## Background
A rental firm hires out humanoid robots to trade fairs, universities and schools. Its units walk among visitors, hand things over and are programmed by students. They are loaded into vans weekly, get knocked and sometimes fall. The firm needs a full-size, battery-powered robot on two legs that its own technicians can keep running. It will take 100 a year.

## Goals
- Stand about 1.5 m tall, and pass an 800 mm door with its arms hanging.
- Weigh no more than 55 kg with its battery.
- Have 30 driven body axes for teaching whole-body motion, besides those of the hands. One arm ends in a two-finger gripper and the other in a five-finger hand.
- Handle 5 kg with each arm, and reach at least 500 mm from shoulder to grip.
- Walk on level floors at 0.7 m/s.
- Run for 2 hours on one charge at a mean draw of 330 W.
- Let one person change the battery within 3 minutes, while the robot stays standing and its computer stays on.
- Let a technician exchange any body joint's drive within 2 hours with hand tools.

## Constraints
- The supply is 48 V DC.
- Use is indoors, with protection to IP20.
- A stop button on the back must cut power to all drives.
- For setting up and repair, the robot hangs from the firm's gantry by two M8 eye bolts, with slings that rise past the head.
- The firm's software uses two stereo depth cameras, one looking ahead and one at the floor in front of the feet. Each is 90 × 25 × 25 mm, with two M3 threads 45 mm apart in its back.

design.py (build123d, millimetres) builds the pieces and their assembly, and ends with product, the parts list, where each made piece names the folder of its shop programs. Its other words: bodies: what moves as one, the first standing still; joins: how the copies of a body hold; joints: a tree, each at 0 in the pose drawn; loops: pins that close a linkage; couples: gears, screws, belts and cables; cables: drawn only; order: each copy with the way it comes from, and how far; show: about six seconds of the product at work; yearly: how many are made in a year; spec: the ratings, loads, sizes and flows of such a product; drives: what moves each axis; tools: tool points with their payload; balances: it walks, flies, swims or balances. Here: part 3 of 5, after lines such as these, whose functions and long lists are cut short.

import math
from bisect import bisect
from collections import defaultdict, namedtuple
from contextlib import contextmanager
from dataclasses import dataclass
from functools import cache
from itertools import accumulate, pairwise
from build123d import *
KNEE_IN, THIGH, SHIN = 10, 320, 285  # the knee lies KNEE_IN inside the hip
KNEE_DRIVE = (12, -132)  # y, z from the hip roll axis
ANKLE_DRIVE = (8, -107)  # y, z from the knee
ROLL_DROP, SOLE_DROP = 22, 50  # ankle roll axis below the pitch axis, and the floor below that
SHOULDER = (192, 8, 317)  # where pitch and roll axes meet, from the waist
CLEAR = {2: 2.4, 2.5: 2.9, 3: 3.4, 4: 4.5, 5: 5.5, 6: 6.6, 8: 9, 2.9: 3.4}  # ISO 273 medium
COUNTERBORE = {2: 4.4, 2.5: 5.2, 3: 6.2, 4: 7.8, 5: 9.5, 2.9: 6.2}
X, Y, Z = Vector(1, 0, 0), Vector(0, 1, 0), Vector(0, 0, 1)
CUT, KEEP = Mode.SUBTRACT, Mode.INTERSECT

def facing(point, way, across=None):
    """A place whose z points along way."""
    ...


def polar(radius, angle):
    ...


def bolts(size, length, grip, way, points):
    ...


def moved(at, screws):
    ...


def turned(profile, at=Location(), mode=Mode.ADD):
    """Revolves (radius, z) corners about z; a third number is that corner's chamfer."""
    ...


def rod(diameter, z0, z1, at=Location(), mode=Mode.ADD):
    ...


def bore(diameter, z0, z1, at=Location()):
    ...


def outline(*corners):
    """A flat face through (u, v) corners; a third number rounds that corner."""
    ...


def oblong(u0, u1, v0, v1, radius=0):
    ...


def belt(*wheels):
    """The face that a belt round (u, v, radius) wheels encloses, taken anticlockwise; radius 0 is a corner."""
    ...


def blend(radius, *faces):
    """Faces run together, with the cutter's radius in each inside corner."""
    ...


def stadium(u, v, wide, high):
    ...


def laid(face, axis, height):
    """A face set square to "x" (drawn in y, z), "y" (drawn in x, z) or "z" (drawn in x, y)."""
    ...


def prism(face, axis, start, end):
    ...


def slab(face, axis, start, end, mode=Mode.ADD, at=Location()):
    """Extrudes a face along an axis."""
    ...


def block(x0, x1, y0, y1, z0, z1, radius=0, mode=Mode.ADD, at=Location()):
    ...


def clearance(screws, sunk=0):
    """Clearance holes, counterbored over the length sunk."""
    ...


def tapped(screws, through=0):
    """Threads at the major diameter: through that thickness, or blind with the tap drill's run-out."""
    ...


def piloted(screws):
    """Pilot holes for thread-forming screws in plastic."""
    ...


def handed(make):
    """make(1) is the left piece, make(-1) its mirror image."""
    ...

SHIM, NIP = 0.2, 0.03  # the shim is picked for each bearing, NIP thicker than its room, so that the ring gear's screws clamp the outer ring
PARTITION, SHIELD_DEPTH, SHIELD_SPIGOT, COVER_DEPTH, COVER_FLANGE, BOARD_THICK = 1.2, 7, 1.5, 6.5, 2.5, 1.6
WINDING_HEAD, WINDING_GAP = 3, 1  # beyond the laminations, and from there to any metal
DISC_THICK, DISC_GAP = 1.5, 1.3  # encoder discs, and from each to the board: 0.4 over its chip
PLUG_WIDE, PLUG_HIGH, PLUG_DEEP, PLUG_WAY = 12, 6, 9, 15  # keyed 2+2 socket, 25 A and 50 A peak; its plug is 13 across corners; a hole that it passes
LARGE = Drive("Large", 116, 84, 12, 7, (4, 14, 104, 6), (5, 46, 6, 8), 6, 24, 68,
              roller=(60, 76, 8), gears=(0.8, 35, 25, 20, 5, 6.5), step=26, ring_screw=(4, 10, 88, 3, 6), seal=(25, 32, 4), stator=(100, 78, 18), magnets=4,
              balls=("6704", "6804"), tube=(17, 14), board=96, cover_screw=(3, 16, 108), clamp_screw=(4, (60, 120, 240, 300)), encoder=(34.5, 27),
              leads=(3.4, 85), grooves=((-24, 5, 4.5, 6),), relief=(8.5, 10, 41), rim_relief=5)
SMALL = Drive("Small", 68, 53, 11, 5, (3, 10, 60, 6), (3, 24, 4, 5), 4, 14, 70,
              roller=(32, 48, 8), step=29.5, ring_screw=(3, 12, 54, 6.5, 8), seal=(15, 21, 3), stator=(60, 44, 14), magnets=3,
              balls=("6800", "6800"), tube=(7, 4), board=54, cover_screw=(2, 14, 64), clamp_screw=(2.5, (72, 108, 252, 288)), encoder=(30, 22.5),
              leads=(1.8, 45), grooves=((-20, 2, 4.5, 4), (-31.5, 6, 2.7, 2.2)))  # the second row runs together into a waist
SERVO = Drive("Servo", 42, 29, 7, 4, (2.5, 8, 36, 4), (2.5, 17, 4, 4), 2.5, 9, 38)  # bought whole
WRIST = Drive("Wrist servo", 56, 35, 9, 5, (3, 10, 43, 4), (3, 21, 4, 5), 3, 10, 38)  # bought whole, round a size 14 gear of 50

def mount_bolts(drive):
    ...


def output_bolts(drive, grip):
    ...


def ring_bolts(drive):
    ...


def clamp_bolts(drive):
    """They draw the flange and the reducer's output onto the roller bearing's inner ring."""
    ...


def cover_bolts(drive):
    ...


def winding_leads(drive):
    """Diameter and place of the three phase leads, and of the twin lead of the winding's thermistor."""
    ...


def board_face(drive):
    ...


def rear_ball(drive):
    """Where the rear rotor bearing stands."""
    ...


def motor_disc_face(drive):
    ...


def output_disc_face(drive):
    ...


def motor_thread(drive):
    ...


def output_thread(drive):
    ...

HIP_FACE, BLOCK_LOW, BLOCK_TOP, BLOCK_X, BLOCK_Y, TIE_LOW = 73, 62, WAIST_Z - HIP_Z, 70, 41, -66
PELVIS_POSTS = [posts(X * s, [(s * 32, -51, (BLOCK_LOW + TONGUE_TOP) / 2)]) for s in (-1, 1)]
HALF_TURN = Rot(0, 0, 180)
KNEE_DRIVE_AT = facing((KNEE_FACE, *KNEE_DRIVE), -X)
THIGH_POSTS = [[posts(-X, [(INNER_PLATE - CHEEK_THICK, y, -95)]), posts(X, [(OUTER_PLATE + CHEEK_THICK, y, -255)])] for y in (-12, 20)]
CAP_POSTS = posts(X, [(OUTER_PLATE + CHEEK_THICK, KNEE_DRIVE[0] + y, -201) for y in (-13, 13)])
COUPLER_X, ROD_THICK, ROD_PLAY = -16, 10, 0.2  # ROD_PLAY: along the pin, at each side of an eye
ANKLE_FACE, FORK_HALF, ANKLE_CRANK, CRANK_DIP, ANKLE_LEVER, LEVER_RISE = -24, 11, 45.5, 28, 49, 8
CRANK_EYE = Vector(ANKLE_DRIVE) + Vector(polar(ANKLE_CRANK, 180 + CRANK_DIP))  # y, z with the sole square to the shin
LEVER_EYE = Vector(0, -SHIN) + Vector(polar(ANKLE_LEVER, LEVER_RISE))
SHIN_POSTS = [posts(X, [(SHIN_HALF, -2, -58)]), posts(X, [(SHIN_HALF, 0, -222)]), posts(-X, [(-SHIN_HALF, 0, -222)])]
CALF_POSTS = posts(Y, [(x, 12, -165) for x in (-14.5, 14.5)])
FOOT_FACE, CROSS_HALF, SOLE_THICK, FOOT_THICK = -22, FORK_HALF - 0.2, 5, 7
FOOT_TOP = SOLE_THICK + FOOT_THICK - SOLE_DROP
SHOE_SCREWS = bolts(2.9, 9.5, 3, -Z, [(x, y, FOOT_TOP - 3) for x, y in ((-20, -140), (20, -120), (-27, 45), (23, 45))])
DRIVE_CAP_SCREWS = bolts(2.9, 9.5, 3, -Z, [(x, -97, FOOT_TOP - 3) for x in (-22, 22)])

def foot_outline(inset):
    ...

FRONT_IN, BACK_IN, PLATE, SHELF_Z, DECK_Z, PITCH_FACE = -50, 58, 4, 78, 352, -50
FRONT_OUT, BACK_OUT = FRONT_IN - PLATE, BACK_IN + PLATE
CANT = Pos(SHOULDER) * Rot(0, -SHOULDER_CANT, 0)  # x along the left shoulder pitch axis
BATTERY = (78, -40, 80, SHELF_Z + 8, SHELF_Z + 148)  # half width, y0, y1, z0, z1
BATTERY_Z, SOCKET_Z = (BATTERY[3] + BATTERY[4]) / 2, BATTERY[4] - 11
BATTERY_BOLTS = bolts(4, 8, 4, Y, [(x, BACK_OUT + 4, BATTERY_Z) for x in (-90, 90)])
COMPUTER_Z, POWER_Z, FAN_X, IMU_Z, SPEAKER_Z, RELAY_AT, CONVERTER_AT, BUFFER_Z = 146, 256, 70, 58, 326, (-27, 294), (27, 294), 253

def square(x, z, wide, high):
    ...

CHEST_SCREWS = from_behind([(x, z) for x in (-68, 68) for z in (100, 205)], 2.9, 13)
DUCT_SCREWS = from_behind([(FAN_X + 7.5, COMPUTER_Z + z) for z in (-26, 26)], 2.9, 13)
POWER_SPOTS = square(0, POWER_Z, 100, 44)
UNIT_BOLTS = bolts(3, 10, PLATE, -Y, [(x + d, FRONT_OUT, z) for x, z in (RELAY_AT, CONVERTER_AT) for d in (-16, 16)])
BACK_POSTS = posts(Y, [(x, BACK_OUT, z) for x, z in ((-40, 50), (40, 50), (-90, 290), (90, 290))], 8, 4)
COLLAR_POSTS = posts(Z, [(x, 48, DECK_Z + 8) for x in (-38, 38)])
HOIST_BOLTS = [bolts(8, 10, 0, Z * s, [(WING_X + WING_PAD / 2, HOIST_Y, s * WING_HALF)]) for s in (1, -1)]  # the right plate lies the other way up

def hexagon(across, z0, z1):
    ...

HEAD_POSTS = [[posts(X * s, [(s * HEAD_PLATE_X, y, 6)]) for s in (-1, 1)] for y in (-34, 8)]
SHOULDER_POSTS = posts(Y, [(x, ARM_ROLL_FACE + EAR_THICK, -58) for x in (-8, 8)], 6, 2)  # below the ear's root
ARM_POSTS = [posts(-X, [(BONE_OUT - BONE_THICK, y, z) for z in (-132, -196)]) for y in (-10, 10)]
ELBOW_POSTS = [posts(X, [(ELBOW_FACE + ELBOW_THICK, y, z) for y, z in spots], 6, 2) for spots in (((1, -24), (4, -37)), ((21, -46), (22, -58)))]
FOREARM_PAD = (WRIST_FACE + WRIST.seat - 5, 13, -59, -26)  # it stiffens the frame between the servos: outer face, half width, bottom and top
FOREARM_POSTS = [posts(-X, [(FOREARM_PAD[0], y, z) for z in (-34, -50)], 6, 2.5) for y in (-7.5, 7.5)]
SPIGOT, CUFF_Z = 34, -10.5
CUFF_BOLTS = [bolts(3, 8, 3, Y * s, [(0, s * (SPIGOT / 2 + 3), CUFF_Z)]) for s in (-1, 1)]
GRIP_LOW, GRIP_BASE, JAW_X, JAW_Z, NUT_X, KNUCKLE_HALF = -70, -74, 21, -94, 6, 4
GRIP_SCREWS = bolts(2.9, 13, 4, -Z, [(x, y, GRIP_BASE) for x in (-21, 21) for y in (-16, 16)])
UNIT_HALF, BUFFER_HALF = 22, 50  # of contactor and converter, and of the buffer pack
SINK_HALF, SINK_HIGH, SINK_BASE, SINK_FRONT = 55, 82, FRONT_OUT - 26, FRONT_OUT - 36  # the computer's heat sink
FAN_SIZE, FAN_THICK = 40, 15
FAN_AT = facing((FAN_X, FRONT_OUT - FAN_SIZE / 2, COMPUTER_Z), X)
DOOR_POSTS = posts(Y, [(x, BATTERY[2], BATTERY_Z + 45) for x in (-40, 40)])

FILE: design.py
def make_fan():
    """40 x 40 x 15, holes 32 apart; it stands on z = 0."""
    half = FAN_SIZE / 2
    with BuildPart() as fan:
        block(-half, half, -half, half, 0, FAN_THICK, 3)
        bore(38, 0, FAN_THICK)
        rod(18, 0.5, FAN_THICK - 0.5)
        for k in range(7):
            block(8, 19.5, -0.5, 0.5, 2, FAN_THICK - 2, at=Rot(0, 0, 360 * k / 7))
        bore(CLEAR[3], 0, FAN_THICK, [Pos(x, y) for x, y in square(0, 0, 32, 32)])
    return fan.part


def unit_case(at, high, deep):
    x, z = at
    with BuildPart() as unit:
        slab(oblong(x - UNIT_HALF, x + UNIT_HALF, z - high / 2, z + high / 2, 4), "y", FRONT_IN, FRONT_IN + deep)
        tapped(UNIT_BOLTS._replace(spots=[s for s in UNIT_BOLTS.spots if s.position.X * x > 0]))
    return unit.part


def make_contactor():
    return unit_case(RELAY_AT, 40, 46)


def make_converter():
    return unit_case(CONVERTER_AT, 40, 60)


POWER_HALF, POWER_AT = (56, 28), facing((0, FRONT_OUT - 5, POWER_Z), -Y)
OUTLETS = {  # the power board's sockets: which edge they face, in degrees from x, and where along it
    "left leg": (270, 35), "computer": (270, 19.5), "left fan": (270, 5), "light": (270, -5), "right fan": (270, -20), "waist": (270, -35),
    "left shoulder": (0, -8.5), "left arm": (0, 8.5), "right shoulder": (180, 8.5), "right arm": (180, -8.5),
    "motor supply": (90, 29.5), "coil": (90, 12.5), "neck": (90, -0.5), "stop": (90, -16), "logic supply": (90, -34)}


def outlet_at(name):
    """On the board's edge, with x out of the socket."""
    angle, along = OUTLETS[name]
    return Rot(0, 0, angle) * Pos(POWER_HALF[angle % 180 > 0], along, BOARD_THICK)


def make_power_board():
    x, y = POWER_HALF
    with BuildPart() as board:
        block(-x, x, -y, y, 0, BOARD_THICK, 3)
        bore(3.2, 0, BOARD_THICK, [Pos(x, z - POWER_Z) for x, z in POWER_SPOTS])
    return board.part


CAMERA_BOLTS = bolts(3, 6, 3, -Z, [(x, 0, -28) for x in (-22.5, 22.5)])  # D435 mounting holes
CAMERA_PORT, SWITCH_LONG = -20, 28


def make_camera():
    """Stereo depth camera, 90 x 25 x 25; it looks along z from z = 0."""
    with BuildPart() as camera:
        slab(stadium(0, 0, 90, 25), "z", -25, 0)
        fillet(camera.faces().sort_by(Axis.Z)[-1].edges(), 2)
        slab(stadium(0, 0, 83, 18), "z", -1, 0, CUT)
        for x in range(-33, 34, 3):  # vents
            block(x - 0.7, x + 0.7, 11, 13, -20, -14, mode=CUT)
        slab(stadium(0, CAMERA_PORT, 9, 3.4), "x", 38, 46, CUT)  # USB-C port
        tapped(CAMERA_BOLTS)
    return camera.part


def camera_pocket(at, play, ahead):
    """In a shell: the camera's bed, its screw holes, and room at its end for an angled USB-C plug, open to the rear."""
    slab(stadium(0, 0, 90 + play, 25 + play), "z", -25, ahead, CUT, at)
    block(40, 58, -7, 7, -32, CAMERA_PORT + 4.5, 2, CUT, at)
    clearance(moved(at, CAMERA_BOLTS))


def make_camera_glass():
    with BuildPart() as glass:
        slab(stadium(0, 0, 83, 18), "z", -1, 0)
        for x, d in (-33, 9), (-12, 15), (18, 9), (33, 7):  # imager, projector, imager, colour lens
            bore(d, -0.5, 0, Pos(x, 0))
    return glass.part


def make_stop_button():
    """Mushroom button for a 16 mm panel hole; the panel's face is z = 0."""
    with BuildPart() as button:
        turned([(0, -24), (7.9, -24), (7.9, -12), (8, -12), (8, 0), (10, 0), (10, 3), (6, 3), (6, 8), (14, 8), (14, 14, 2.5), (0, 15)])
    return button.part


def make_main_switch():
    """Rotary switch for a 22 mm panel hole; the panel's face is z = 0."""
    with BuildPart() as switch:
        turned([(0, -SWITCH_LONG), (10.8, -SWITCH_LONG), (10.8, -12), (11, -12), (11, 0), (14, 0), (14, 3, 1), (0, 3)])
        block(-2.5, 2.5, -11, 11, 3, 11, 2)
    return switch.part


def make_panel_nut(thread):
    with BuildPart() as nut:
        hexagon(thread + 3, -9, -5)
        bore(thread, -9, -5)
    return nut.part


# ---------------------------------------------------------------- lofted skins
# A row is (z, x0, x1, y0, y1, n): a section's height, its two sides, front and back, and how full it is
# (2 an ellipse, 6 nearly square). The shells are printed, so they need no draft.
WALL, SEAM, GLUE_LINE = 2, 0.3, 0.1
UPRIGHT = Plane((0, 0, 0), Z, Y)
LYING = Plane((0, 0, 0), Y, Z)  # rows are (y, -x1, -x0, z0, z1, n)


def section(height, x0, x1, y0, y1, n):
    x, y, half, edges = (x0 + x1) / 2, (y0 + y1) / 2, (x1 - x0) / 2, []
    for deep in (y1 - y, y0 - y):
        turns = [k * math.pi / 400 for k in range(401)]
        rise = [abs(math.sin(t)) ** (2 / n) if 0 < k < 400 else 0 for k, t in enumerate(turns)]
        fine = [Vector(height, x + half * math.copysign(abs(math.cos(t)) ** (2 / n), math.cos(t)), y + deep * r) for t, r in zip(turns, rise)]
        run = [0, *accumulate((b - a).length for a, b in pairwise(fine))]
        spots = [(bisect(run, s := run[-1] * k / 12) - 1, s) for k in range(1, 12)]
        points = [fine[0], *(fine[i] + (fine[i + 1] - fine[i]) * ((s - run[i]) / (run[i + 1] - run[i])) for i, s in spots), fine[-1]]
        ways = [Vector(0, 0, math.copysign(run[-1] / 12, way * deep)) for way in (1, -1)]
        edges.append(Edge.make_spline(points, ways, parameters=list(range(13)), scale=False))
    return Wire(edges)


def even(rows):
    """Rows at even steps, on curves that pass through the given ones and never overshoot them."""
    steps = [math.hypot(b[0] - a[0], max(abs(v - u) for u, v in zip(a[1:5], b[1:5]))) for a, b in pairwise(rows)]
    rates = [[(v - u) / h for u, v in zip(a, b)] for (a, b), h in zip(pairwise(rows), steps)]
    slopes = [rates[0], *([2 * p * q / (p + q) if p * q > 0 else 0 for p, q in zip(a, b)] for a, b in pairwise(rates)), rates[-1]]
    out, count = [], min(max(round(sum(steps) / 13), 14), 44)
    for i in range(count):
        s, k = i * sum(steps) / (count - 1), 0
        while k < len(steps) - 1 and s > steps[k]:
            s, k = s - steps[k], k + 1
        t, h = s / steps[k], steps[k]
        out.append([(1 + 2 * t) * (1 - t) ** 2 * a + t * (1 - t) ** 2 * h * p + t * t * (3 - 2 * t) * b + t * t * (t - 1) * h * q
                    for a, b, p, q in zip(rows[k], rows[k + 1], slopes[k], slopes[k + 1])])
    return out


@cache
def lofted(rows, inset, plane):
    rows = even(rows)
    near = [(rows[max(k - 1, 0)], rows[min(k + 1, len(rows) - 1)]) for k in range(len(rows))]
    shift = lambda a, b, i: inset * min(math.hypot(1, (b[i] - a[i]) / (b[0] - a[0])), 5) * (1 if i % 2 else -1)
    rows = [(r[0], *(r[i] + shift(a, b, i) for i in range(1, 5)), r[5]) for r, (a, b) in zip(rows, near)]
    return Solid.make_loft([(UPRIGHT if plane == "upright" else LYING) * section(*r) for r in rows])


def skin(rows, inset=0.0, plane="upright"):
    """The smooth body through the rows, or the one that lies inset inside it."""
    return lofted(tuple(rows), inset, plane)


def hollow(room, *screws):
    """Takes the room out of a body, and leaves a counterbored post at each screw."""
    pillars = [spot * Pos(0, 0, -s.grip) * Solid.make_cylinder(4.8, 90) for s in screws for spot in s.spots]
    add(room.cut(*pillars) if pillars else room, mode=CUT)
    for s in screws:
        clearance(s, 90)


def half(whole, seam, back):
    with BuildPart() as shell:
        add(whole)
        block(-300, 300, *((seam + SEAM / 2, 300) if back else (-300, seam - SEAM / 2)), -500, 500, mode=KEEP)
    return shell.part


def overlay(body, thick, region, *screws):
    """A pad or strip that lies on a skin, within the region."""
    with BuildPart() as pad:
        add(body(-thick))
        add(region, mode=KEEP)
        add(body(-GLUE_LINE), mode=CUT)
        for covered in screws:
            bore(3.4, 0, 90, covered.spots)  # for the key
            if thick > 3:  # room for the heads to back out
                add(body(1.2 - thick) & Compound([spot * Solid.make_cylinder(COUNTERBORE[3] / 2, 90) for spot in covered.spots]), mode=CUT)
    return pad.part


def ahead_of(*corners, inset=0):
    """What lies in front of a side profile of (y, z) corners: cutting it away leaves a flat facet."""
    line = [(y + inset, z, *r) for y, z, *r in corners]
    return prism(outline(*line, (-200, line[-1][1]), (-200, line[0][1])), "x", -200, 200)

# ---------------------------------------------------------------- head (origin: the yaw flange)
HEAD_ROWS = [(-112, -107, 107, -59, 70, 2.75), (-104, -112, 112, -64, 74, 2.7), (-90, -114, 114, -68, 78, 2.65), (-62, -114, 114, -73, 81, 2.55),
             (-22, -112, 112, -76, 81, 2.5), (18, -104, 104, -76, 76, 2.5), (48, -86, 86, -70, 64, 2.4), (68, -58, 58, -49, 44, 2.3), (76, -26, 26, -21, 19, 2.2)]
FACE_Y, VISOR_Y, BEZEL_BACK, HEAD_SEAM, EYE_Z, VISOR_THICK = -112, -100, -90, -14, 49, 2
HEAD_CAMERA_AT = facing((0, FACE_Y, EYE_Z), -Y)
BEZEL_SCREWS = bolts(2.9, 9.5, 3, Y, [(x, BEZEL_BACK + 3, 20) for x in (-103.5, 103.5)] + [(0, BEZEL_BACK + 3, -60)])


def head_skin(inset=0.0):
    return skin(HEAD_ROWS, inset, "lying")


def visor_outline(grow):
    return oblong(-94 - grow, 94 + grow, -50 - grow, 62 + grow, 54 + grow)


def camera_notch(grow):
    return outline((-58 - grow, 70), (-47 - grow, 31 - grow, 12), (47 + grow, 31 - grow, 12), (58 + grow, 70))


def make_face_bezel():
    with BuildPart() as bezel:
        add(head_skin())
        block(-200, 200, FACE_Y - 1, BEZEL_BACK, -200, 200, mode=KEEP)
        funnel = Solid.make_loft([laid(oblong(-103, 103, -55, 66, 60), "y", FACE_Y - 0.5).outer_wire(), laid(visor_outline(0), "y", VISOR_Y).outer_wire()], True)
        add(funnel.cut(prism(camera_notch(0), "y", FACE_Y - 1, 0)), mode=CUT)
        slab((visor_outline(4.3) - camera_notch(-2)).face(), "y", VISOR_Y, BEZEL_BACK, CUT)
        slab(stadium(0, 0, 95, 30), "z", -28, -20, at=HEAD_CAMERA_AT)
        camera_pocket(HEAD_CAMERA_AT, 0.6, 1)
        piloted(BEZEL_SCREWS)
    return bezel.part


def make_visor():
    with BuildPart() as visor:
        slab((visor_outline(4) - camera_notch(-1.6)).face(), "y", VISOR_Y, VISOR_Y + VISOR_THICK)
    return visor.part


def make_screen():
    with BuildPart() as screen:
        slab(oblong(-76, 76, -40, 30, 8), "y", VISOR_Y + VISOR_THICK, VISOR_Y + 7)
    return screen.part


@cache
def head_shell():
    with BuildPart() as shell:
        add(head_skin())
        lugs = [spot * Pos(0, 0, -3) * Solid.make_cylinder(9, 3) for spot in BEZEL_SCREWS.spots]
        hollow((head_skin(WALL) & prism(oblong(-200, 200, -200, 200), "y", -200, HEAD_ROWS[-1][0] - WALL)).cut(*lugs), *HEAD_POSTS[0], *HEAD_POSTS[1])
        block(-200, 200, -200, BEZEL_BACK, -200, 200, mode=CUT)
        slab(Pos(0, -5) * Face(Wire([Edge.make_ellipse(62, 59)])), "z", -100, -50, CUT)  # for the neck
        clearance(BEZEL_SCREWS)
        bore(3, -100, -60, Pos(0, -80))  # microphone
    return shell.part


def make_head_front():
    return half(head_shell(), HEAD_SEAM, False)


def make_head_back():
    return half(head_shell(), HEAD_SEAM, True)


@handed
def make_ear_panel():
    return overlay(head_skin, 1.2, prism(outline((-66, 42, 20), (-66, -44, 10), (0, -44, 24), (32, 0, 30), (10, 42, 20)), "x", 60, 200),
                   HEAD_POSTS[0][1], HEAD_POSTS[1][1])


# ---------------------------------------------------------------- torso shells
TORSO_ROWS = [(12, -60, 60, -70, 72, 4), (32, -83, 83, -96, 80, 3.6), (52, -101, 101, -108, 86, 3.2), (84, -120, 120, -114, 92, 2.9),
              (115, -124, 124, -115, 94, 2.8), (205, -124, 124, -115, 98, 2.8), (230, -130, 130, -114, 100, 2.8), (243, -152, 152, -112, 102, 2.8),
              (268, -166, 166, -110, 104, 2.8), (305, -165, 165, -104, 103, 2.8), (340, -156, 156, -88, 95, 2.8), (368, -136, 136, -64, 78, 2.8),
              (384, -90, 90, -44, 68, 2.5), (395, -45, 45, -27, 58, 2.2), (406, -31, 31, -20, 52, 2.2)]
CHEST_FACET = [(-62, 10), (-101, 42, 50), (-108, 95, 200), (-108, 420)]
TORSO_SEAM, CHEST_Y, CHEST_Z, RING_Z, WING_TIP = 20, -109, 205, 208, 150
CHEST_CAMERA_AT = Pos(0, -93, 27) * Rot(140, 0, 0)
STOP_AT, SWITCH_AT = facing((0, 101, 275), Y), facing((0, 100, 311), Y)
FLANK_SCREWS = bolts(2.9, 9.5, 3, X, [(123, -40, 220), (117.5, -45, 91), (124, -1, 159)])  # two corners, and one in the latch recess
BOTH_FLANKS = [FLANK_SCREWS, FLANK_SCREWS._replace(spots=[facing((-x, y, z), -X) for x, y, z in (spot.position for spot in FLANK_SCREWS.spots)])]


def torso_skin(inset=0.0):
    return skin(TORSO_ROWS, inset)


def collar_line(grow):
    return prism(outline((-94 - grow, 410), (-66 - grow, 330 - grow, 42), (66 + grow, 330 - grow, 42), (94 + grow, 410)), "y", -200, 200)


def door_line(grow):
    return prism(oblong(-99 - grow, 99 + grow, BATTERY[3] - 2 - grow, BATTERY[4] + 4 + grow, 12), "y", 50, 200)


@cache
def torso_shell():
    with BuildPart() as shell:
        add(torso_skin())
        add(ahead_of(*CHEST_FACET), mode=CUT)
        inner = [spot * Pos(0, 0, -PLATE - 70) * Solid.make_cylinder(4.5, 70) for spot in CHEST_SCREWS.spots]
        inner += [CHEST_CAMERA_AT * prism(stadium(0, 0, 97, 32), "z", -28, 10), STOP_AT * Pos(0, 0, -5) * Solid.make_cylinder(14, 20),
                  SWITCH_AT * Pos(0, 0, -5) * Solid.make_cylinder(17, 20), prism(stadium(0, CHEST_Z, 120, 223), "y", -130, -92), prism(stadium(0, 37, 98, 32), "y", -130, -86)]
        inner += [spot * Pos(0, 0, -screws.length) * Solid.make_cylinder(6.5, 30) for screws in BOTH_FLANKS for spot in screws.spots]
        hollow(torso_skin(WALL).cut(ahead_of(*CHEST_FACET, inset=WALL + 0.5)).cut(*inner), BACK_POSTS, COLLAR_POSTS, DOOR_POSTS)
        for turn in CANT, HALF_TURN * Pos(0, -2 * SHOULDER[1]) * CANT:
            block(PITCH_FACE + 1, 100, -200, 200, -90, 120, mode=CUT, at=turn)  # shoulder openings
        block(-WING_TIP, WING_TIP, -200, 200, 0, 500, mode=KEEP)
    return shell.part


FLANK_VENT, VENT_BARS = [(-75, 208), (-75, 108), (-69, 101), (-69, 214)], (133, 160, 187)


def make_chest():
    with BuildPart() as chest:
        add(half(torso_shell(), TORSO_SEAM, False))
        add(collar_line(SEAM), mode=CUT)
        slab(stadium(0, CHEST_Z, 114.4, 217.4), "y", -130, -95, CUT)
        slab(stadium(0, CHEST_Z, 100, 203), "y", -130, -80, CUT)
        for slot in (outline(*FLANK_VENT) - [oblong(-80, -60, z - 1.5, z + 1.5) for z in VENT_BARS]).faces():
            for x in -200, 85:
                slab(slot, "x", x, x + 115, CUT)
        camera_pocket(CHEST_CAMERA_AT, 1, 30)
        slab(stadium(0, 37, 92, 26), "y", -130, -89, CUT)
        piloted(CHEST_SCREWS)
        for screws in BOTH_FLANKS:
            bore(9.6, -screws.grip, 10, screws.spots)
            piloted(screws)
    return chest.part


@handed
def make_air_duct():
    """From an end of the heat sink, through a fan, to the slot in the flank: one side blows in and the other draws out."""
    wall, y, z = 2, FAN_AT.position.Y, COMPUTER_Z
    (y0, _), _, (y1, _), _ = FLANK_VENT
    ring = lambda x, front, back, high, grow: laid(oblong(front - grow, back + grow, z - high / 2 - grow, z + high / 2 + grow), "x", x).outer_wire()
    fan = y - 19, y + 18, 38
    stations = [(SINK_HALF, SINK_FRONT + 0.8, SINK_BASE, SINK_HIGH - 2), (61, SINK_FRONT + 0.8, SINK_BASE + 10, 62), (FAN_X - wall, *fan), (FAN_X + FAN_THICK + wall, *fan),
                (103, y0 - 2, y1 + 3, 76), (118, y0, y1, 76)]
    with BuildPart() as duct:
        add(Solid.make_loft([ring(*station, wall) for station in stations], True))
        block(FAN_X - wall, FAN_X + FAN_THICK + wall, y - FAN_SIZE / 2 - wall, FRONT_OUT, z - FAN_SIZE / 2 - wall, z + FAN_SIZE / 2 + wall)
        for spot in DUCT_SCREWS.spots:
            block(-3.5, 3.5, -5.5, 5.5, -PLATE - 13, -PLATE, 2, at=spot)
        add(Solid.make_loft([ring(*station, 0) for station in stations], True), mode=CUT)
        add(torso_skin(WALL + 0.5), mode=KEEP)
        block(FAN_X - 0.1, FAN_X + FAN_THICK + 0.1, y - FAN_SIZE / 2, FRONT_OUT, z - FAN_SIZE / 2 - 0.1, z + FAN_SIZE / 2 + 0.1, mode=CUT)  # the plate shuts the fan in
        bore(4, z, z + 30, Pos(FAN_X + FAN_THICK / 2, y - 8))  # the fan's lead
        piloted(DUCT_SCREWS)
    return duct.part


def make_back():
    with BuildPart() as back:
        add(half(torso_shell(), TORSO_SEAM, True))
        add([collar_line(SEAM), door_line(SEAM)], mode=CUT)
        bore(PLUG_WAY, -14, 14, [facing((s * 130, 32, 236), (s, -0.3, -0.6)) for s in (-1, 1)])  # cables to the shoulders
        bore(16.3, -10, 10, STOP_AT)
        bore(22, 0, 10, STOP_AT)
        bore(22.3, -10, 10, SWITCH_AT)
        bore(30, 0, 10, SWITCH_AT)
        hoist = CANT * HOIST_BOLTS[0].spots[0]
        (x, y, z), (u, v, w) = hoist.position, Plane(hoist).z_dir
        bore(21, -5, 40, [facing((s * x, y, z), (s * u, v, w)) for s in (-1, 1)])  # the eye bolts' collars pass
        for z in 256, 268, 280, 292:  # air outlets
            for x in -50, 50:
                slab(stadium(x, z, 44, 5), "y", 70, 120, CUT)
    return back.part


def make_battery_door():
    with BuildPart() as door:
        add(torso_shell())
        add(door_line(0), mode=KEEP)
        bore(9, 0, 40, BATTERY_BOLTS.spots)
        slab(stadium(0, BATTERY_Z - 40, 70, 18), "y", 70, 120, CUT)  # finger hold
    return door.part


def make_collar():
    with BuildPart() as collar:
        add(torso_shell())
        add(collar_line(0), mode=KEEP)
        block(-23, 23, -16, 30, 370, 420, 4, CUT)
        block(-28.5, 28.5, 15, 44, 370, 420, 4, CUT)
    return collar.part


def make_chest_bezel():
    with BuildPart() as bezel:
        slab(stadium(0, CHEST_Z, 114, 217), "y", CHEST_Y, -95)
        fillet(bezel.faces().sort_by(Axis.Y)[0].edges(), 2)
        add(Solid.make_loft([laid(stadium(0, CHEST_Z, 104, 207), "y", CHEST_Y).outer_wire(), laid(stadium(0, RING_Z, 90.4, 178.4), "y", CHEST_Y + 5).outer_wire()], True), mode=CUT)
        slab(stadium(0, RING_Z, 90.4, 178.4), "y", CHEST_Y + 5, CHEST_Y + 10, CUT)
        slab(stadium(0, RING_Z, 64, 152), "y", CHEST_Y, -90, CUT)
        slab((stadium(0, RING_Z, 90.4, 178.4) - stadium(0, RING_Z, 79.6, 167.6)).face(), "y", CHEST_Y + 10, CHEST_Y + 11.5, CUT)
        slab((stadium(0, CHEST_Z, 108, 211) - stadium(0, RING_Z, 95, 183)).face(), "y", CHEST_Y + 7, -95, CUT)  # cored out
        bore(5, CHEST_Y + 11, -90, facing((42.5, 0, RING_Z + 20), Y))  # the light strip's lead
    return bezel.part


def make_light_ring():
    with BuildPart() as ring:
        slab(stadium(0, RING_Z, 90, 178), "y", CHEST_Y + 4, CHEST_Y + 10)
        slab(stadium(0, RING_Z, 80, 168), "y", CHEST_Y, 0, CUT)
    return ring.part


def make_light_strip():
    with BuildPart() as strip:
        slab((stadium(0, RING_Z, 89, 177) - stadium(0, RING_Z, 81, 169)).face(), "y", CHEST_Y + 10.3, CHEST_Y + 11.5)
    return strip.part


def make_chest_panel():
    with BuildPart() as panel:
        slab(stadium(0, RING_Z, 79.4, 167.4), "y", CHEST_Y + 5, CHEST_Y + 10)
    return panel.part


@handed
def make_flank_panel():
    with BuildPart() as panel:
        add(overlay(torso_skin, 2.8, prism(outline((-68, 215, 6), (-68, 102, 6), (-52, 82, 6), (TORSO_SEAM + 38, 82, 8), (TORSO_SEAM + 38, 229, 8), (-45, 229, 6)), "x", 80, 200)))
        slab(oblong(-12, 10, 146, 172, 3), "x", 125.3, 200, CUT)  # latch recess
        rod(9, -FLANK_SCREWS.grip, 3, FLANK_SCREWS.spots)
        clearance(FLANK_SCREWS, 10)
    return panel.part


@handed
def make_flank_trim():
    return overlay(torso_skin, 2.4, prism(outline((-87, 203, 2), (-87, 104, 4), (-57, 74.5), (-53, 80), (-75.5, 107, 2), (-75.5, 210)), "x", 60, 200))


# ---------------------------------------------------------------- pelvis and leg covers
PELVIS_ROWS = [(-68, -34, 34, -36, 36, 4), (-62, -47, 47, -64, 64, 3.8), (-52, -54, 54, -84, 84, 3.4), (-40, -56, 56, -89, 89, 3.5),
               (-24, -57, 57, -92, 92, 4.4), (0, -57, 57, -92, 92, 6), (40, -57, 57, -92, 92, 6), (68, -57, 57, -82, 82, 6), (BLOCK_TOP + 0.5, -55, 55, -68, 68, 6)]
PELVIS_FACET = [(-86, -80), (-86, 46, 60), (-66, 90)]


def make_pelvis_cover():
    with BuildPart() as cover:
        add(skin(PELVIS_ROWS))
        add(ahead_of(*PELVIS_FACET), mode=CUT)
        hollow(skin(PELVIS_ROWS, WALL).cut(ahead_of(*PELVIS_FACET, inset=WALL)) & prism(oblong(-99, 99, -99, 99), "z", -65.5, BLOCK_TOP - 2), *PELVIS_POSTS)
        block(-99, 99, -17, 99, -99, 99, mode=CUT)
        block(-99, 99, -BLOCK_Y - SEAM, 99, 0, 99, mode=CUT)
        bore(LARGE.outside + 2, -99, 99, facing((0, 0, 0), X))
        bore(2 * 46.5, BLOCK_TOP - 3, 99)
    return cover.part


THIGH_ROWS = [(-324, -34, 24, -38, 30, 3), (-314, -49, 39, -47, 38, 3.3), (-292, -55, 49, -59, 48, 3.6), (-262, -57, 53, -66, 58, 3.8),
              (-205, -57, 57, -70, 70, 3.9), (-132, -57, 58, -68, 79, 3.9), (-108, -57, 58, -66, 78, 3.9), (-58, -52, 54, -56, 66, 3.6)]
THIGH_FACET = [(-67, -330), (-67, -170, 300), (-63.5, -112), (-54, -57)]
THIGH_SEAM, CAP_R = 9, 70


def thigh_skin(inset=0.0):
    return skin(THIGH_ROWS, inset).cut(ahead_of(*THIGH_FACET, inset=inset))


@cache
def thigh_shell():
    with BuildPart() as shell:
        add(thigh_skin())
        hollow(thigh_skin(WALL), *THIGH_POSTS[0], *THIGH_POSTS[1])
        slab(outline((-80, -82), (-50, -80, 40), (-5, -61, 40), (90, -61), (90, 0), (-80, 0)), "x", -99, 99, CUT)
        slab(outline((-24, -330), (-24, -306, 8), (8, -280), (44, -208, 12), (90, -198), (90, -330)), "x", -48, 42, CUT)  # the shin folds in here
        bore(LARGE.outside + 3, -99, -20, KNEE_DRIVE_AT)
        bore(11, 0, 90, CAP_POSTS.spots)
        slab(stadium(KNEE_DRIVE[0], -201, 13, 34), "x", 30, 99, CUT)  # cable way under the hood
    return shell.part


@handed
def make_thigh_front():
    return half(thigh_shell(), THIGH_SEAM, False)


@handed
def make_thigh_back():
    return half(thigh_shell(), THIGH_SEAM, True)


@handed
def make_knee_drive_cap():
    y, z = KNEE_DRIVE
    axis = facing((0, y, z), X)
    with BuildPart() as room:
        turned([(0, 30), (CAP_R - WALL, 30), (CAP_R - WALL, 59), (61, 67), (39, 74.5), (37, 81), (0, 81)], axis)
    with BuildPart() as cap:
        turned([(0, 30), (CAP_R, 30), (CAP_R, 60), (62, 69), (41, 76), (39, 83, 2), (0, 83)], axis)
        slab(outline((40, z - 44), (76, z - 44), (74, z - 76, 3), (40, z - 84)), "y", y - 19, y + 19)  # cable hood
        slab(outline((30, z - 48), (73, z - 48), (71, z - 74), (30, z - 84)), "y", y - 6.5, y + 6.5, CUT)
        slab(stadium(66, y, 9, PLUG_WAY), "z", z + 50, z + 80, CUT)  # cable from the hip
        add(room.part, mode=CUT)
        add(skin(THIGH_ROWS, -SEAM), mode=CUT)
        rod(9.6, -CAP_POSTS.grip, 40, CAP_POSTS.spots)
        clearance(CAP_POSTS, 90)
    return cap.part


@handed
def make_knee_pad():
    side = [(40, -316, 39), (40, -243, 3), (15, -236, 4), (15, -271, 14.5)]
    rim = outline(*side, *[(-x, z, r) for x, z, r in reversed(side)])
    return overlay(thigh_skin, 1.5, prism(rim, "y", -99, -20))


@handed
def make_thigh_strip():
    return overlay(thigh_skin, 1.5, prism(stadium(0, -223, 21, 86), "y", -99, -20))


SHIN_ROWS = [(-251, -31, 33, -28, 26, 4), (-230, -35, 40, -36, 34, 4.2), (-170, -37, 48, -48, 46, 4.8), (-110, -37.5, 51, -51, 50.5, 5.8),
             (-52, -36.5, 48, -51, 48, 5), (-32, -34, 43, -45, 43, 3.8), (-21, -25, 35, -32, 34, 3)]
SHIN_FACET = [(-25, -255), (-46, -160, 200), (-46, 0)]
SHIN_SEAM = 10


@cache
def shin_shell():
    window = outline((10, -62, 10.5), (-12, -62, 10.5), (-12, -80, 6), (-45, -76), (-45, -205), (-12, -222, 6), (-12, -245, 10.5), (10, -245, 10.5))
    with BuildPart() as shell:
        add(skin(SHIN_ROWS).cut(ahead_of(*SHIN_FACET)))
        hollow(skin(SHIN_ROWS, WALL).cut(ahead_of(*SHIN_FACET, inset=WALL)), *SHIN_POSTS, CALF_POSTS)
        slab(window, "y", -99, -14, CUT)
        slab(outline((-22, 0), (-22, -25, 12), (-4, -27), (70, -112), (70, 0)), "x", -99, 99, CUT)  # the thigh folds in here
        slab(oblong(-20, 20, -270, -190, 8), "y", SHIN_SEAM + 1, 99, CUT)  # for the ankle rod
        slab(oblong(-16, 4, -90, 0, 8), "y", SHIN_SEAM + 1, 99, CUT)  # for the coupler
    return shell.part


@handed
def make_shin_cover():
    return half(shin_shell(), SHIN_SEAM, False)


@handed
def make_calf_cover():
    with BuildPart() as cover:
        add(half(shin_shell(), SHIN_SEAM, True))
        block(-99, 99, 0, 99, -300, -200, mode=CUT)
    return cover.part


INSTEP = [(-170, -22), (-112, -2), (-60, 17), (-30, 23), (0, 19), (44, 27), (70, 14)]  # y, z along the crown


@handed
def make_foot_cover():
    low, top = SOLE_THICK - SOLE_DROP, 30

    def shoe(inset):
        walls = Solid.make_loft([laid(foot_outline(inset), "z", low).outer_wire(), laid(foot_outline(inset + 4), "z", top).outer_wire()], True)
        return walls & skin([(y, -66, 64, -110, z, 3) for y, z in INSTEP], inset, "lying")
    with BuildPart() as cover:
        add(shoe(0))
        pillars = [spot * Pos(0, 0, -70 - SHOE_SCREWS.grip) * Solid.make_cylinder(5, 70) for spot in SHOE_SCREWS.spots[:2]]
        pillars += [prism(belt((x, y, 5), (x + math.copysign(12, x), y + 12, 5)), "z", FOOT_TOP, -22) for x, y, _ in (s.position for s in SHOE_SCREWS.spots[2:])]
        add(shoe(WALL).cut(*pillars), mode=CUT)
        slab(outline((-41, -108, 3), (37, -108, 3), (38, -20), (34, 54, 20), (-36, 54, 20), (-39, -20), (-41, -72)), "z", -20, 40, CUT)
        slab(oblong(-22, 22, 2, 50, 8), "y", 40, 70, CUT)  # for the ankle's lever
        piloted(SHOE_SCREWS)
    return cover.part


@handed
def make_ankle_drive_cap():
    arch = lambda r: belt((0, 0, r), (-r, FOOT_TOP, 0), (r, FOOT_TOP, 0))
    inside, front = SMALL.outside / 2 + 0.5, -103
    with BuildPart() as cap:
        slab(arch(inside + WALL), "y", front, -72)
        chamfer(cap.faces().sort_by(Axis.Y)[0].edges().filter_by(GeomType.CIRCLE), 1)
        slab((arch(inside + 2 * WALL) - arch(inside + WALL - 0.6)).face(), "y", -86, -85, CUT)  # seam
        block(-40, -15, front, -76, FOOT_TOP, 30, 3)  # cable hood
        pillars = [spot * Pos(0, 0, -DRIVE_CAP_SCREWS.grip - 12) * Solid.make_cylinder(4.5, 12) for spot in DRIVE_CAP_SCREWS.spots]
        add(prism(arch(inside), "y", front + WALL, -60).cut(*pillars), mode=CUT)
        block(-38.5, -15, front + WALL, -60, 6, 28.5, mode=CUT)
        piloted(DRIVE_CAP_SCREWS)
    return cap.part


# ---------------------------------------------------------------- arm covers
SHOULDER_ROWS = [(-76, -40, 41, -43, 47, 2.9), (-58, -40, 47.5, -45.5, 50, 3.5), (-30, -39.5, 44.5, -46, 49.5, 4), (0, -38.5, 39.5, -45, 48, 5.3),
                 (17, -34.5, 34.5, -44.5, 47.5, 5.3), (30.5, -23.5, 23.5, -42, 43, 5), (37.5, -10, 10, -37, 35, 4.6)]
SHOULDER_SEAM, BRACKET_SLOT, SLOT_END = 3, (22, 32), -6
SHELL_SCREWS = bolts(2.9, 9.5, 3, Y, [(41.5, SHOULDER_SEAM + SEAM / 2 + 3, z) for z in (-50, -62)])  # from behind


def shoulder_skin(inset=0.0):
    return skin(SHOULDER_ROWS, inset)


@cache
def shoulder_shell():
    with BuildPart() as shell:
        add(shoulder_skin())
        bosses = [spot * Pos(0, 0, -15) * Solid.make_cylinder(4, 15) for spot in SHELL_SCREWS.spots]
        hollow((shoulder_skin(WALL) & prism(oblong(-99, 99, -99, 99), "z", -99, SHOULDER_ROWS[-1][0] - WALL)).cut(*bosses), SHOULDER_POSTS, SHELL_SCREWS)
        piloted(SHELL_SCREWS)
        slab(oblong(-99, -25, -56, 99, 10), "y", -99, 99, CUT)
        block(-99, 99, *BRACKET_SLOT, SLOT_END, 99, mode=CUT)
        block(-99, 0, *BRACKET_SLOT, -40, 99, mode=CUT)
    return shell.part


def shoulder_half(mode, gap):
    """The seam steps back to the bracket's slot."""
    y, z = SHOULDER_SEAM + gap, SLOT_END - gap
    with BuildPart() as shell:
        add(shoulder_shell())
        slab(outline((-99, -99), (y, -99), (y, z), (BRACKET_SLOT[0] + 1, z), (BRACKET_SLOT[0] + 1, 99), (-99, 99)), "x", -99, 99, mode)
    return shell.part


@handed
def make_shoulder_front():
    with BuildPart() as front:
        add(shoulder_half(KEEP, -SEAM / 2))
        rod(6, -SHELL_SCREWS.grip - 1, -SHELL_SCREWS.grip, SHELL_SCREWS.spots)  # the bosses bridge the seam
        piloted(SHELL_SCREWS)
    return front.part


@handed
def make_shoulder_back():
    return shoulder_half(CUT, SEAM / 2)


@handed
def make_shoulder_pad():
    rim = outline((-24, 3), (9, 2, 12), (17, -44, 12), (36, -60, 20), (60, -64), (60, 36), (-24, 36))
    plan = outline((-99, -99), (99, -99), (99, SHOULDER_SEAM - SEAM), (0, SHOULDER_SEAM - SEAM), (0, -32), (-99, -32))
    return overlay(shoulder_skin, 1.3, prism(rim, "y", -99, 99) & prism(plan, "z", -99, 99))


ARM_ROWS = [(-222, -38, 38, -39, 39, 2.4), (-150, -39.5, 39.5, -40, 40, 2.3), (-78, -40, 40, -41, 41, 2.3)]
ARM_SEAM, GLAND, GLAND_AT = 2, 14, Rot(0, 0, 38) * facing((44.5, 0, -122), (1, 0, 0.4))  # for the cable loop; its plug passes


@cache
def arm_shell():
    with BuildPart() as shell:
        add(skin(ARM_ROWS))
        hollow(skin(ARM_ROWS, WALL), *ARM_POSTS)
        slab(outline((4, -223), (-18, -209, 30), (-50, -203), (-50, -223)), "x", -99, 99, CUT)  # the forearm folds in here
        rod(GLAND + 4, -8.5, 0, GLAND_AT)
        bore(GLAND, -16, 20, GLAND_AT)
    return shell.part


@handed
def make_upper_arm_front():
    return half(arm_shell(), ARM_SEAM, False)


@handed
def make_upper_arm_back():
    return half(arm_shell(), ARM_SEAM, True)


ELBOW_ROWS = [(-98, -37, 39, -24, 51, 3.7), (-72, -40, 42, -25, 52, 4), (-52, -43, 44, -28, 51, 4.3), (-28, -45, 44, -37, 48, 5),
              (0, -45, 44, -41, 43, 5.6), (38, -45, 44, -41, 41, 5.6)]
ELBOW_SEAM = 12


def elbow_skin(inset=0.0):
    return skin(ELBOW_ROWS, inset)


@cache
def elbow_shell():
    with BuildPart() as shell:
        add(elbow_skin())
        hollow(elbow_skin(WALL), *ELBOW_POSTS)
        slab(belt((0, 0, 37), (-50, -99, 0), (100, -99, 0)), "x", -99, 99, KEEP)
        slab(oblong(-36, 36.5, -37.5, 99, 20), "y", -99, 0, CUT)
        slab(oblong(-36, 36.5, -8, 99, 8), "y", -1, 99, CUT)
        slab(oblong(-14, 31, -130, -44, 19), "x", -99, 0, CUT)  # arches for the wrist
        slab(oblong(-14, 26, -130, -82, 10), "x", 0, 99, CUT)
    return shell.part


@handed
def make_elbow_front():
    return half(elbow_shell(), ELBOW_SEAM, False)


@handed
def make_elbow_back():
    return half(elbow_shell(), ELBOW_SEAM, True)


@handed
def make_elbow_pad():
    rim = lambda x, inset: laid(belt((1, 2, 26 - inset), (9, -48, 22 - inset)), "x", x).outer_wire()
    return overlay(elbow_skin, 4.5, Solid.make_loft([rim(20, 0), rim(45.5, 0), rim(51.5, 6)], True), *ELBOW_POSTS)


@handed
def make_forearm_strip():
    return overlay(elbow_skin, 1.3, prism(stadium(0, -82, 43, 12), "y", -99, 0))


FOREARM_ROWS = [(-95, -31, 31, -29, 29, 2.8), (-45, -35, 35, -31, 31, 3), (11, -38, 38, -33, 33, 3.2)]
FOREARM_SEAM = 1


@cache
def forearm_shell():
    with BuildPart() as hood:  # over a plug
        slab(oblong(-17, 17, -62, -22, 6), "x", -43, -30)
        fillet(hood.faces().sort_by(Axis.X)[0].edges(), 4)
    with BuildPart() as shell:
        add([skin(FOREARM_ROWS), hood.part])
        pad, half, low, top = FOREARM_PAD
        hollow(skin(FOREARM_ROWS, WALL), *FOREARM_POSTS)
        block(pad, -20, -half - 0.4, half + 0.4, low - 0.4, top + 0.4, mode=CUT)
        slab(outline((-50, -20), (-27, -16, 6), (-20, 10, 6), (21, 10, 6), (31, -26, 6), (50, -26), (50, 13), (-50, 13)), "y", -99, 99, CUT)
        slab(stadium(0, -72, 42, 19), "y", -99, 99, CUT)
        block(-50, 50, 10, 50, 7, 20, mode=CUT)  # passes under the yaw servo
    return shell.part


@handed
def make_forearm_front():
    return half(forearm_shell(), FOREARM_SEAM, False)


@handed
def make_forearm_back():
    return half(forearm_shell(), FOREARM_SEAM, True)


def make_gripper_housing():
    with BuildPart() as pad:  # for a wrist camera
        slab(outline((-18, -8), (-36, -13, 4), (-31, -40, 4), (-18, -46)), "x", -15, 15)
        fillet([edge for edge in pad.edges() if abs(edge.center().X) > 14 and edge.center().Y < -19], 3)
    with BuildPart() as housing:
        block(-29, 29, -23, 23, GRIP_LOW, -5, 9)
        add(pad.part)
        block(-7, 7, -40, -30, -29, -16, 2, CUT)
        bore(SPIGOT + 0.3, -16, 0)
        slab(blend(3, oblong(-16, 16, -20, 20), oblong(-26, 26, -11, 11)), "z", GRIP_LOW, -18, CUT)
        bore(20, -20, 0)
        for screws in CUFF_BOLTS:
            clearance(screws, 20)
        piloted(GRIP_SCREWS)
    return housing.part


# ---------------------------------------------------------------- putting it together
places = defaultdict(list)  # piece: the places of its copies
bodies = defaultdict(list)
joins, joints, loops, couples, drives, cables = [], [], [], [], [], []
order = []
benches = [order]  # the last one takes the next step
SYMMETRY = {"x": (-1, 1, 1), "y": (1, -1, 1), "z": (1, 1, -1)}


def numbers(vector):
    return [round(v, 5) for v in vector]


class Link:
    """A link in its stance. On the right side everything given to it is mirrored."""

    def __init__(self, name, frame, side=1):
        self.name, self.frame, self.side = name, frame, side
        self.hand = "Left" if side > 0 else "Right"

    def sided(self, vector):
        x, y, z = vector
        return Vector(self.side * x, y, z)

    def point(self, point):
        return numbers((self.frame * Pos(self.sided(point))).position)

    def way(self, way):
        return numbers(((self.frame * Pos(self.sided(way))).position - self.frame.position).normalized())

    def axis(self, axis):
        return [self.side * v for v in self.way(axis)]

    def seen_from(self, side):
        return Link(self.name, self.frame, side)

    def place(self, at, even="x"):
        """even: the piece's own plane of symmetry, or "x" for a piece that is drawn mirrored."""
        if self.side > 0:
            return self.frame * at
        plane, (sx, _, sz) = Plane(at), SYMMETRY[even]
        return self.frame * Location(Plane(self.sided(plane.origin), self.sided(plane.x_dir) * sx, self.sided(plane.z_dir) * sz))

    def has(self, piece, at=Location(), even="x"):
        """Adds a copy to this link, and gives its name."""
        places[piece].append(self.place(at, even))
        bodies[self.name].append(copy := f"{piece}-{len(places[piece])}")
        return copy

    def step(self, copies, way=None, travel=40):
        benches[-1].append({"put": copies, **({"from": self.way(way), "travel": travel} if way and benches[-1] else {})})

    def steer(self, copy, *moves):
        """A step that goes round a corner; moves: way and length of each stretch, from the final place outward."""
        benches[-1].append({"put": [copy], "path": [[round(far * v, 3) for v in self.way(way)] for way, far in moves]})

    def put(self, piece, way=None, travel=40, at=Location(), even="x"):
        self.step([copy := self.has(piece, at, even)], way, travel)
        return copy

    def put_own(self, piece, way=None, travel=40, at=Location()):
        """Puts this side's piece of a mirrored pair."""
        return self.put(f"{self.hand} {piece}", way, travel, at)

    def screw(self, *patterns, kind="Screw M", beyond=2):
        for screws in patterns:
            name = f"{'Tapping screw ' if screws.size == 2.9 else kind}{screws.size}x{screws.length:g}"
            self.step([self.has(name, spot) for spot in screws.spots], Plane(screws.spots[0]).z_dir, screws.length + beyond)

    def dowel(self, piece, *patterns):
        """Presses dowels into that piece."""
        for pins in patterns:
            copies = [self.has(f"Dowel {pins.size}x{pins.length}", spot * Pos(0, 0, -pins.sunk)) for spot in pins.spots]
            self.step(copies, Plane(pins.spots[0]).z_dir, pins.sunk + 5)
            joined("press", piece, *copies)

    def hinge(self, name, moves, at, axis, limits=None, stance=0, **words):
        """The next link, on a hinge at that point. Limits count from the straight pose."""
        joints.append({"name": name, "type": "hinge", "on": self.name, "moves": moves, "at": self.point(at), "axis": self.axis(axis),
                       **({"range": [round(v - stance, 3) for v in limits]} if limits else {}), **words})
        link = Link(moves, self.frame * Location(self.sided(at), self.sided(axis) * self.side, stance), self.side)
        link.joint = name
        return link


@contextmanager
def aside(name):
    """The steps inside are done on a bench of their own."""
    benches[-1].append({"group": name, "steps": (steps := [])})
    benches.append(steps)
    yield "@" + name
    benches.pop()


def cable(d, *stretches, sleeve=None):
    """Each stretch is a link and points on it; the cable passes each point along the circle through its neighbours.

    sleeve: the diameter of a corrugated conduit, and the first and last point that it covers.
    """
    names, points = zip(*((link.name, Vector(link.point(p))) for link, *spots in stretches for p in spots))
    chords = [b - a for a, b in pairwise(points)]
    ways = [(a / a.length ** 2 + b / b.length ** 2).normalized() for a, b in pairwise(chords)]
    mirrored = lambda way, chord: chord * 2 * way.dot(chord) / chord.length ** 2 - way
    ways = [mirrored(ways[0], chords[0]), *ways, mirrored(ways[-1], chords[-1])]
    through = [[name, [round(v, 2) for v in point], [round(v, 4) for v in way]] for name, point, way in zip(names, points, ways)]
    cables.append({"d": d, "finish": "black rubber", "through": through})
    if sleeve:
        cables.append({"d": sleeve[0], "finish": "black plastic", "through": through[sleeve[1]:sleeve[2] + 1]})


def ball_bearing(number, inner_link, outer_link, at, way, travel=20):
    rings = [inner_link[0].has(f"Bearing {number} inner", inner_link[1] * at, "y"), outer_link[0].has(f"Bearing {number} outer", outer_link[1] * at, "y")]
    outer_link[0].step(rings, way, travel)
    return rings

def module(drive, joint, rating, fixed, at, output, output_at, follows=None):
    """Builds a joint module aside. fixed carries its housing at "at"; output carries its flange at output_at."""
    ahead, kind = Plane(at).z_dir, drive.name
    rated, peak, speed = rating
    with aside(f"{joint} drive") as group:
        if drive in (SERVO, WRIST):
            motor = [fixed.has(f"{kind} case", at), output.has(f"{kind} output", output_at)]
            fixed.step(motor)
        else:
            turns = next(j for j in joints if j["name"] == (follows or joint))
            rotor, rotor_at = fixed.hinge(f"{joint} rotor", f"{joint} rotor", at.position, ahead), Pos(-at.position) * at
            sense = round(Vector(turns["axis"]).dot(Vector(joints[-1]["axis"]))) * (1 if turns["on"] == fixed.name else -1)
            on_case = lambda piece, z=0: fixed.has(f"{kind} {piece}", at * Pos(0, 0, z), "y")
            on_output = lambda piece, z=0: output.has(f"{kind} {piece}", output_at * Pos(0, 0, z), "y")
            on_rotor = lambda piece, z=0: rotor.has(f"{kind} {piece}", rotor_at * Pos(0, 0, z), "y")
            geared = lambda link, ratio, copy: couples.append({"follows": link.joint, "drive": turns["name"], "ratio": round(ratio * sense, 4), "between": [copy, driven], "unit": True})

            def fit(*copies, way=-ahead):
                fixed.step(list(copies), way, drive.length + 10)
                return copies if len(copies) > 1 else copies[0]

            def encoder(name, link, place, thread, hub_z, disc_z, way):
                with aside(f"{joint} {name} encoder") as whole:
                    hub = fit(link.has(f"{name.capitalize()} hub M{thread}", place * Pos(0, 0, hub_z), "y"))
                    joined("glue", hub, fit(link.has(f"{kind} {name} encoder", place * Pos(0, 0, disc_z), "y"), way=way))
                fit(whole)

            ring, driven, sun = reducer = [on_case("ring gear"), on_output("output ring" if drive.gears else "carrier"), on_rotor("sun")]
            geared(rotor, drive.ratio, sun)
            if drive.gears:
                planets = fixed.hinge(f"{joint} planets", f"{joint} planets", at.position, ahead)
                reducer.append(planets.has(f"{kind} carrier", rotor_at, "y"))
                geared(planets, drive.ratio / drive.carrier_ratio, reducer[-1])
            fit(*reducer)
            with aside(f"{joint} seal") as sealed:
                plate = fit(on_case("seal plate"))
                seal = fit(fixed.has("Shaft seal {}x{}x{}".format(*drive.seal), at * Pos(0, 0, drive.seal_end), "y"))
            fit(sealed)
            shaft = fit(on_rotor("rotor shaft"))
            front = ball_bearing(drive.balls[0], (rotor, rotor_at), (output, output_at), Pos(0, 0, drive.ball_end), ahead)
            back = ball_bearing(drive.balls[1], (rotor, rotor_at), (fixed, at), Pos(0, 0, rear_ball(drive)), -ahead)
            fit(on_case("bearing spacer", drive.ring_face), way=ahead)
            fit(on_case("shim", drive.roller_end - SHIM), way=ahead)
            inner, outer = fit(on_output("roller inner", drive.roller_end), on_case("roller outer", drive.roller_end), way=ahead)
            flange = fit(on_output("flange"), way=ahead)
            output.screw(moved(output_at, clamp_bolts(drive)))
            housing = fit(on_case("housing"), way=ahead)
            fixed.screw(moved(at, ring_bolts(drive)))
            stator = fit(on_case("stator"))
            magnets = fit(on_rotor("rotor", drive.stator_face + WINDING_HEAD - drive.stator[2]))
            shield = fit(on_case("end shield"))
            encoder("motor", rotor, rotor_at, motor_thread(drive), rear_ball(drive), motor_disc_face(drive), -ahead)
            tube = fit(on_output("encoder tube"))
            fit(fixed.has(f"{kind} driver board", at * Pos(0, 0, board_face(drive)) * Rot(180, 0, 0), "y"))
            encoder("output", output, output_at, output_thread(drive), output_disc_face(drive), output_disc_face(drive) - DISC_THICK, ahead)
            cover = fit(on_case("rear cover"))
            fixed.screw(moved(at, cover_bolts(drive)))
            if drive.gears:
                joined("press", cover, fit(fixed.has("Cable guide", at * Pos(0, 0, -drive.length) * Rot(180, 0, 0), "y")))
            joins.extend([a, b, "press"] for a, b in ((front[1], driven), (inner, flange), (outer, housing), (driven, flange), (seal, plate),
                                                      (sun, shaft), (front[0], shaft), (back[0], shaft)))
            joins.extend([a, b, "glue"] for a, b in ((plate, ring), (stator, housing), (magnets, shaft), (back[1], shield), (tube, flange)))
            motor = [stator, magnets]
            for wire, spot in winding_leads(drive):
                cable(wire, (fixed, *((at * Pos(*spot, z)).position for z in (drive.stator_face - drive.stator[2], drive.rear - 1, board_face(drive)))))
    drives.append({"joint": joint, "by": motor, "rated": rated, "peak": peak, "speed": speed})
    return group


def mounted(drive, joint, rating, fixed, at, output, output_at, follows=None):
    """Slides a module into its link from behind, and screws it fast."""
    fixed.step([module(drive, joint, rating, fixed, at, output, output_at, follows)], -Plane(at).z_dir, drive.length)
    fixed.screw(moved(at, mount_bolts(drive)))


def on_flange(link, drive, at, grip):
    link.screw(moved(at, output_bolts(drive, grip)))


def joined(how, a, *others):
    joins.extend([a, b, how] for b in others)


def pinned(a, b, at, axis):
    loops.append({"between": [a.name, b.name], "at": b.point(at), "axis": b.axis(axis)})


def centred(point, way, width):
    """The place of a bush or pin that stands on z = 0, with its middle at the point."""
    return facing(Vector(point) - Vector(way) * width / 2, way)


def bushed(link, piece, eyes, width=ROD_THICK, way=X):
    for name, point in eyes:
        joined("press", piece, link.put(f"Bush {name}", way, 30, centred(point, way, width)))


def grommet(link, piece, size, at):
    joined("press", piece, link.put(f"Grommet {size}", Plane(at).z_dir, 25, at))


def ankle_linkage(pitch):
    """How far crank and rod are turned at that ankle pitch."""
    eye = Vector(0, -SHIN) + Vector(polar(ANKLE_LEVER, LEVER_RISE + pitch))
    reach, length = eye - Vector(ANKLE_DRIVE), (LEVER_EYE - CRANK_EYE).length
    bearing = lambda v: math.degrees(math.atan2(v.Y, v.X)) % 360
    crank = bearing(reach) - math.degrees(math.acos((ANKLE_CRANK ** 2 + reach.length ** 2 - length ** 2) / (2 * ANKLE_CRANK * reach.length)))
    return crank - 180 - CRANK_DIP, bearing(reach - Vector(polar(ANKLE_CRANK, crank))) - bearing(LEVER_EYE - CRANK_EYE)


# Rated and peak torque in N m, and speed in degrees a second, at each joint
HIP_PITCH, HIP_ROLL, HIP_YAW, KNEE, WAIST = (45, 140, 860), (45, 140, 860), (37, 60, 860), (45, 140, 860), (37, 60, 460)
SHOULDER_PITCH, ANKLE_ROLL, WRIST_JOINT, SERVO_JOINT = (37, 60, 460), (31, 70, 420), (10, 36, 340), (5, 16, 340)
ARM_JOINT = (31, 54, 420)  # the driver's current limit spares the arm's links
ANKLE_PITCH = (29, 65, 300)  # the least that crank and rod give over the range
# The knee has its peak from 12 to 100 degrees; nearer its ends the controller holds the coupler to 5 kN (73 N m fully bent)
ORIGIN = (0, 0, 0)
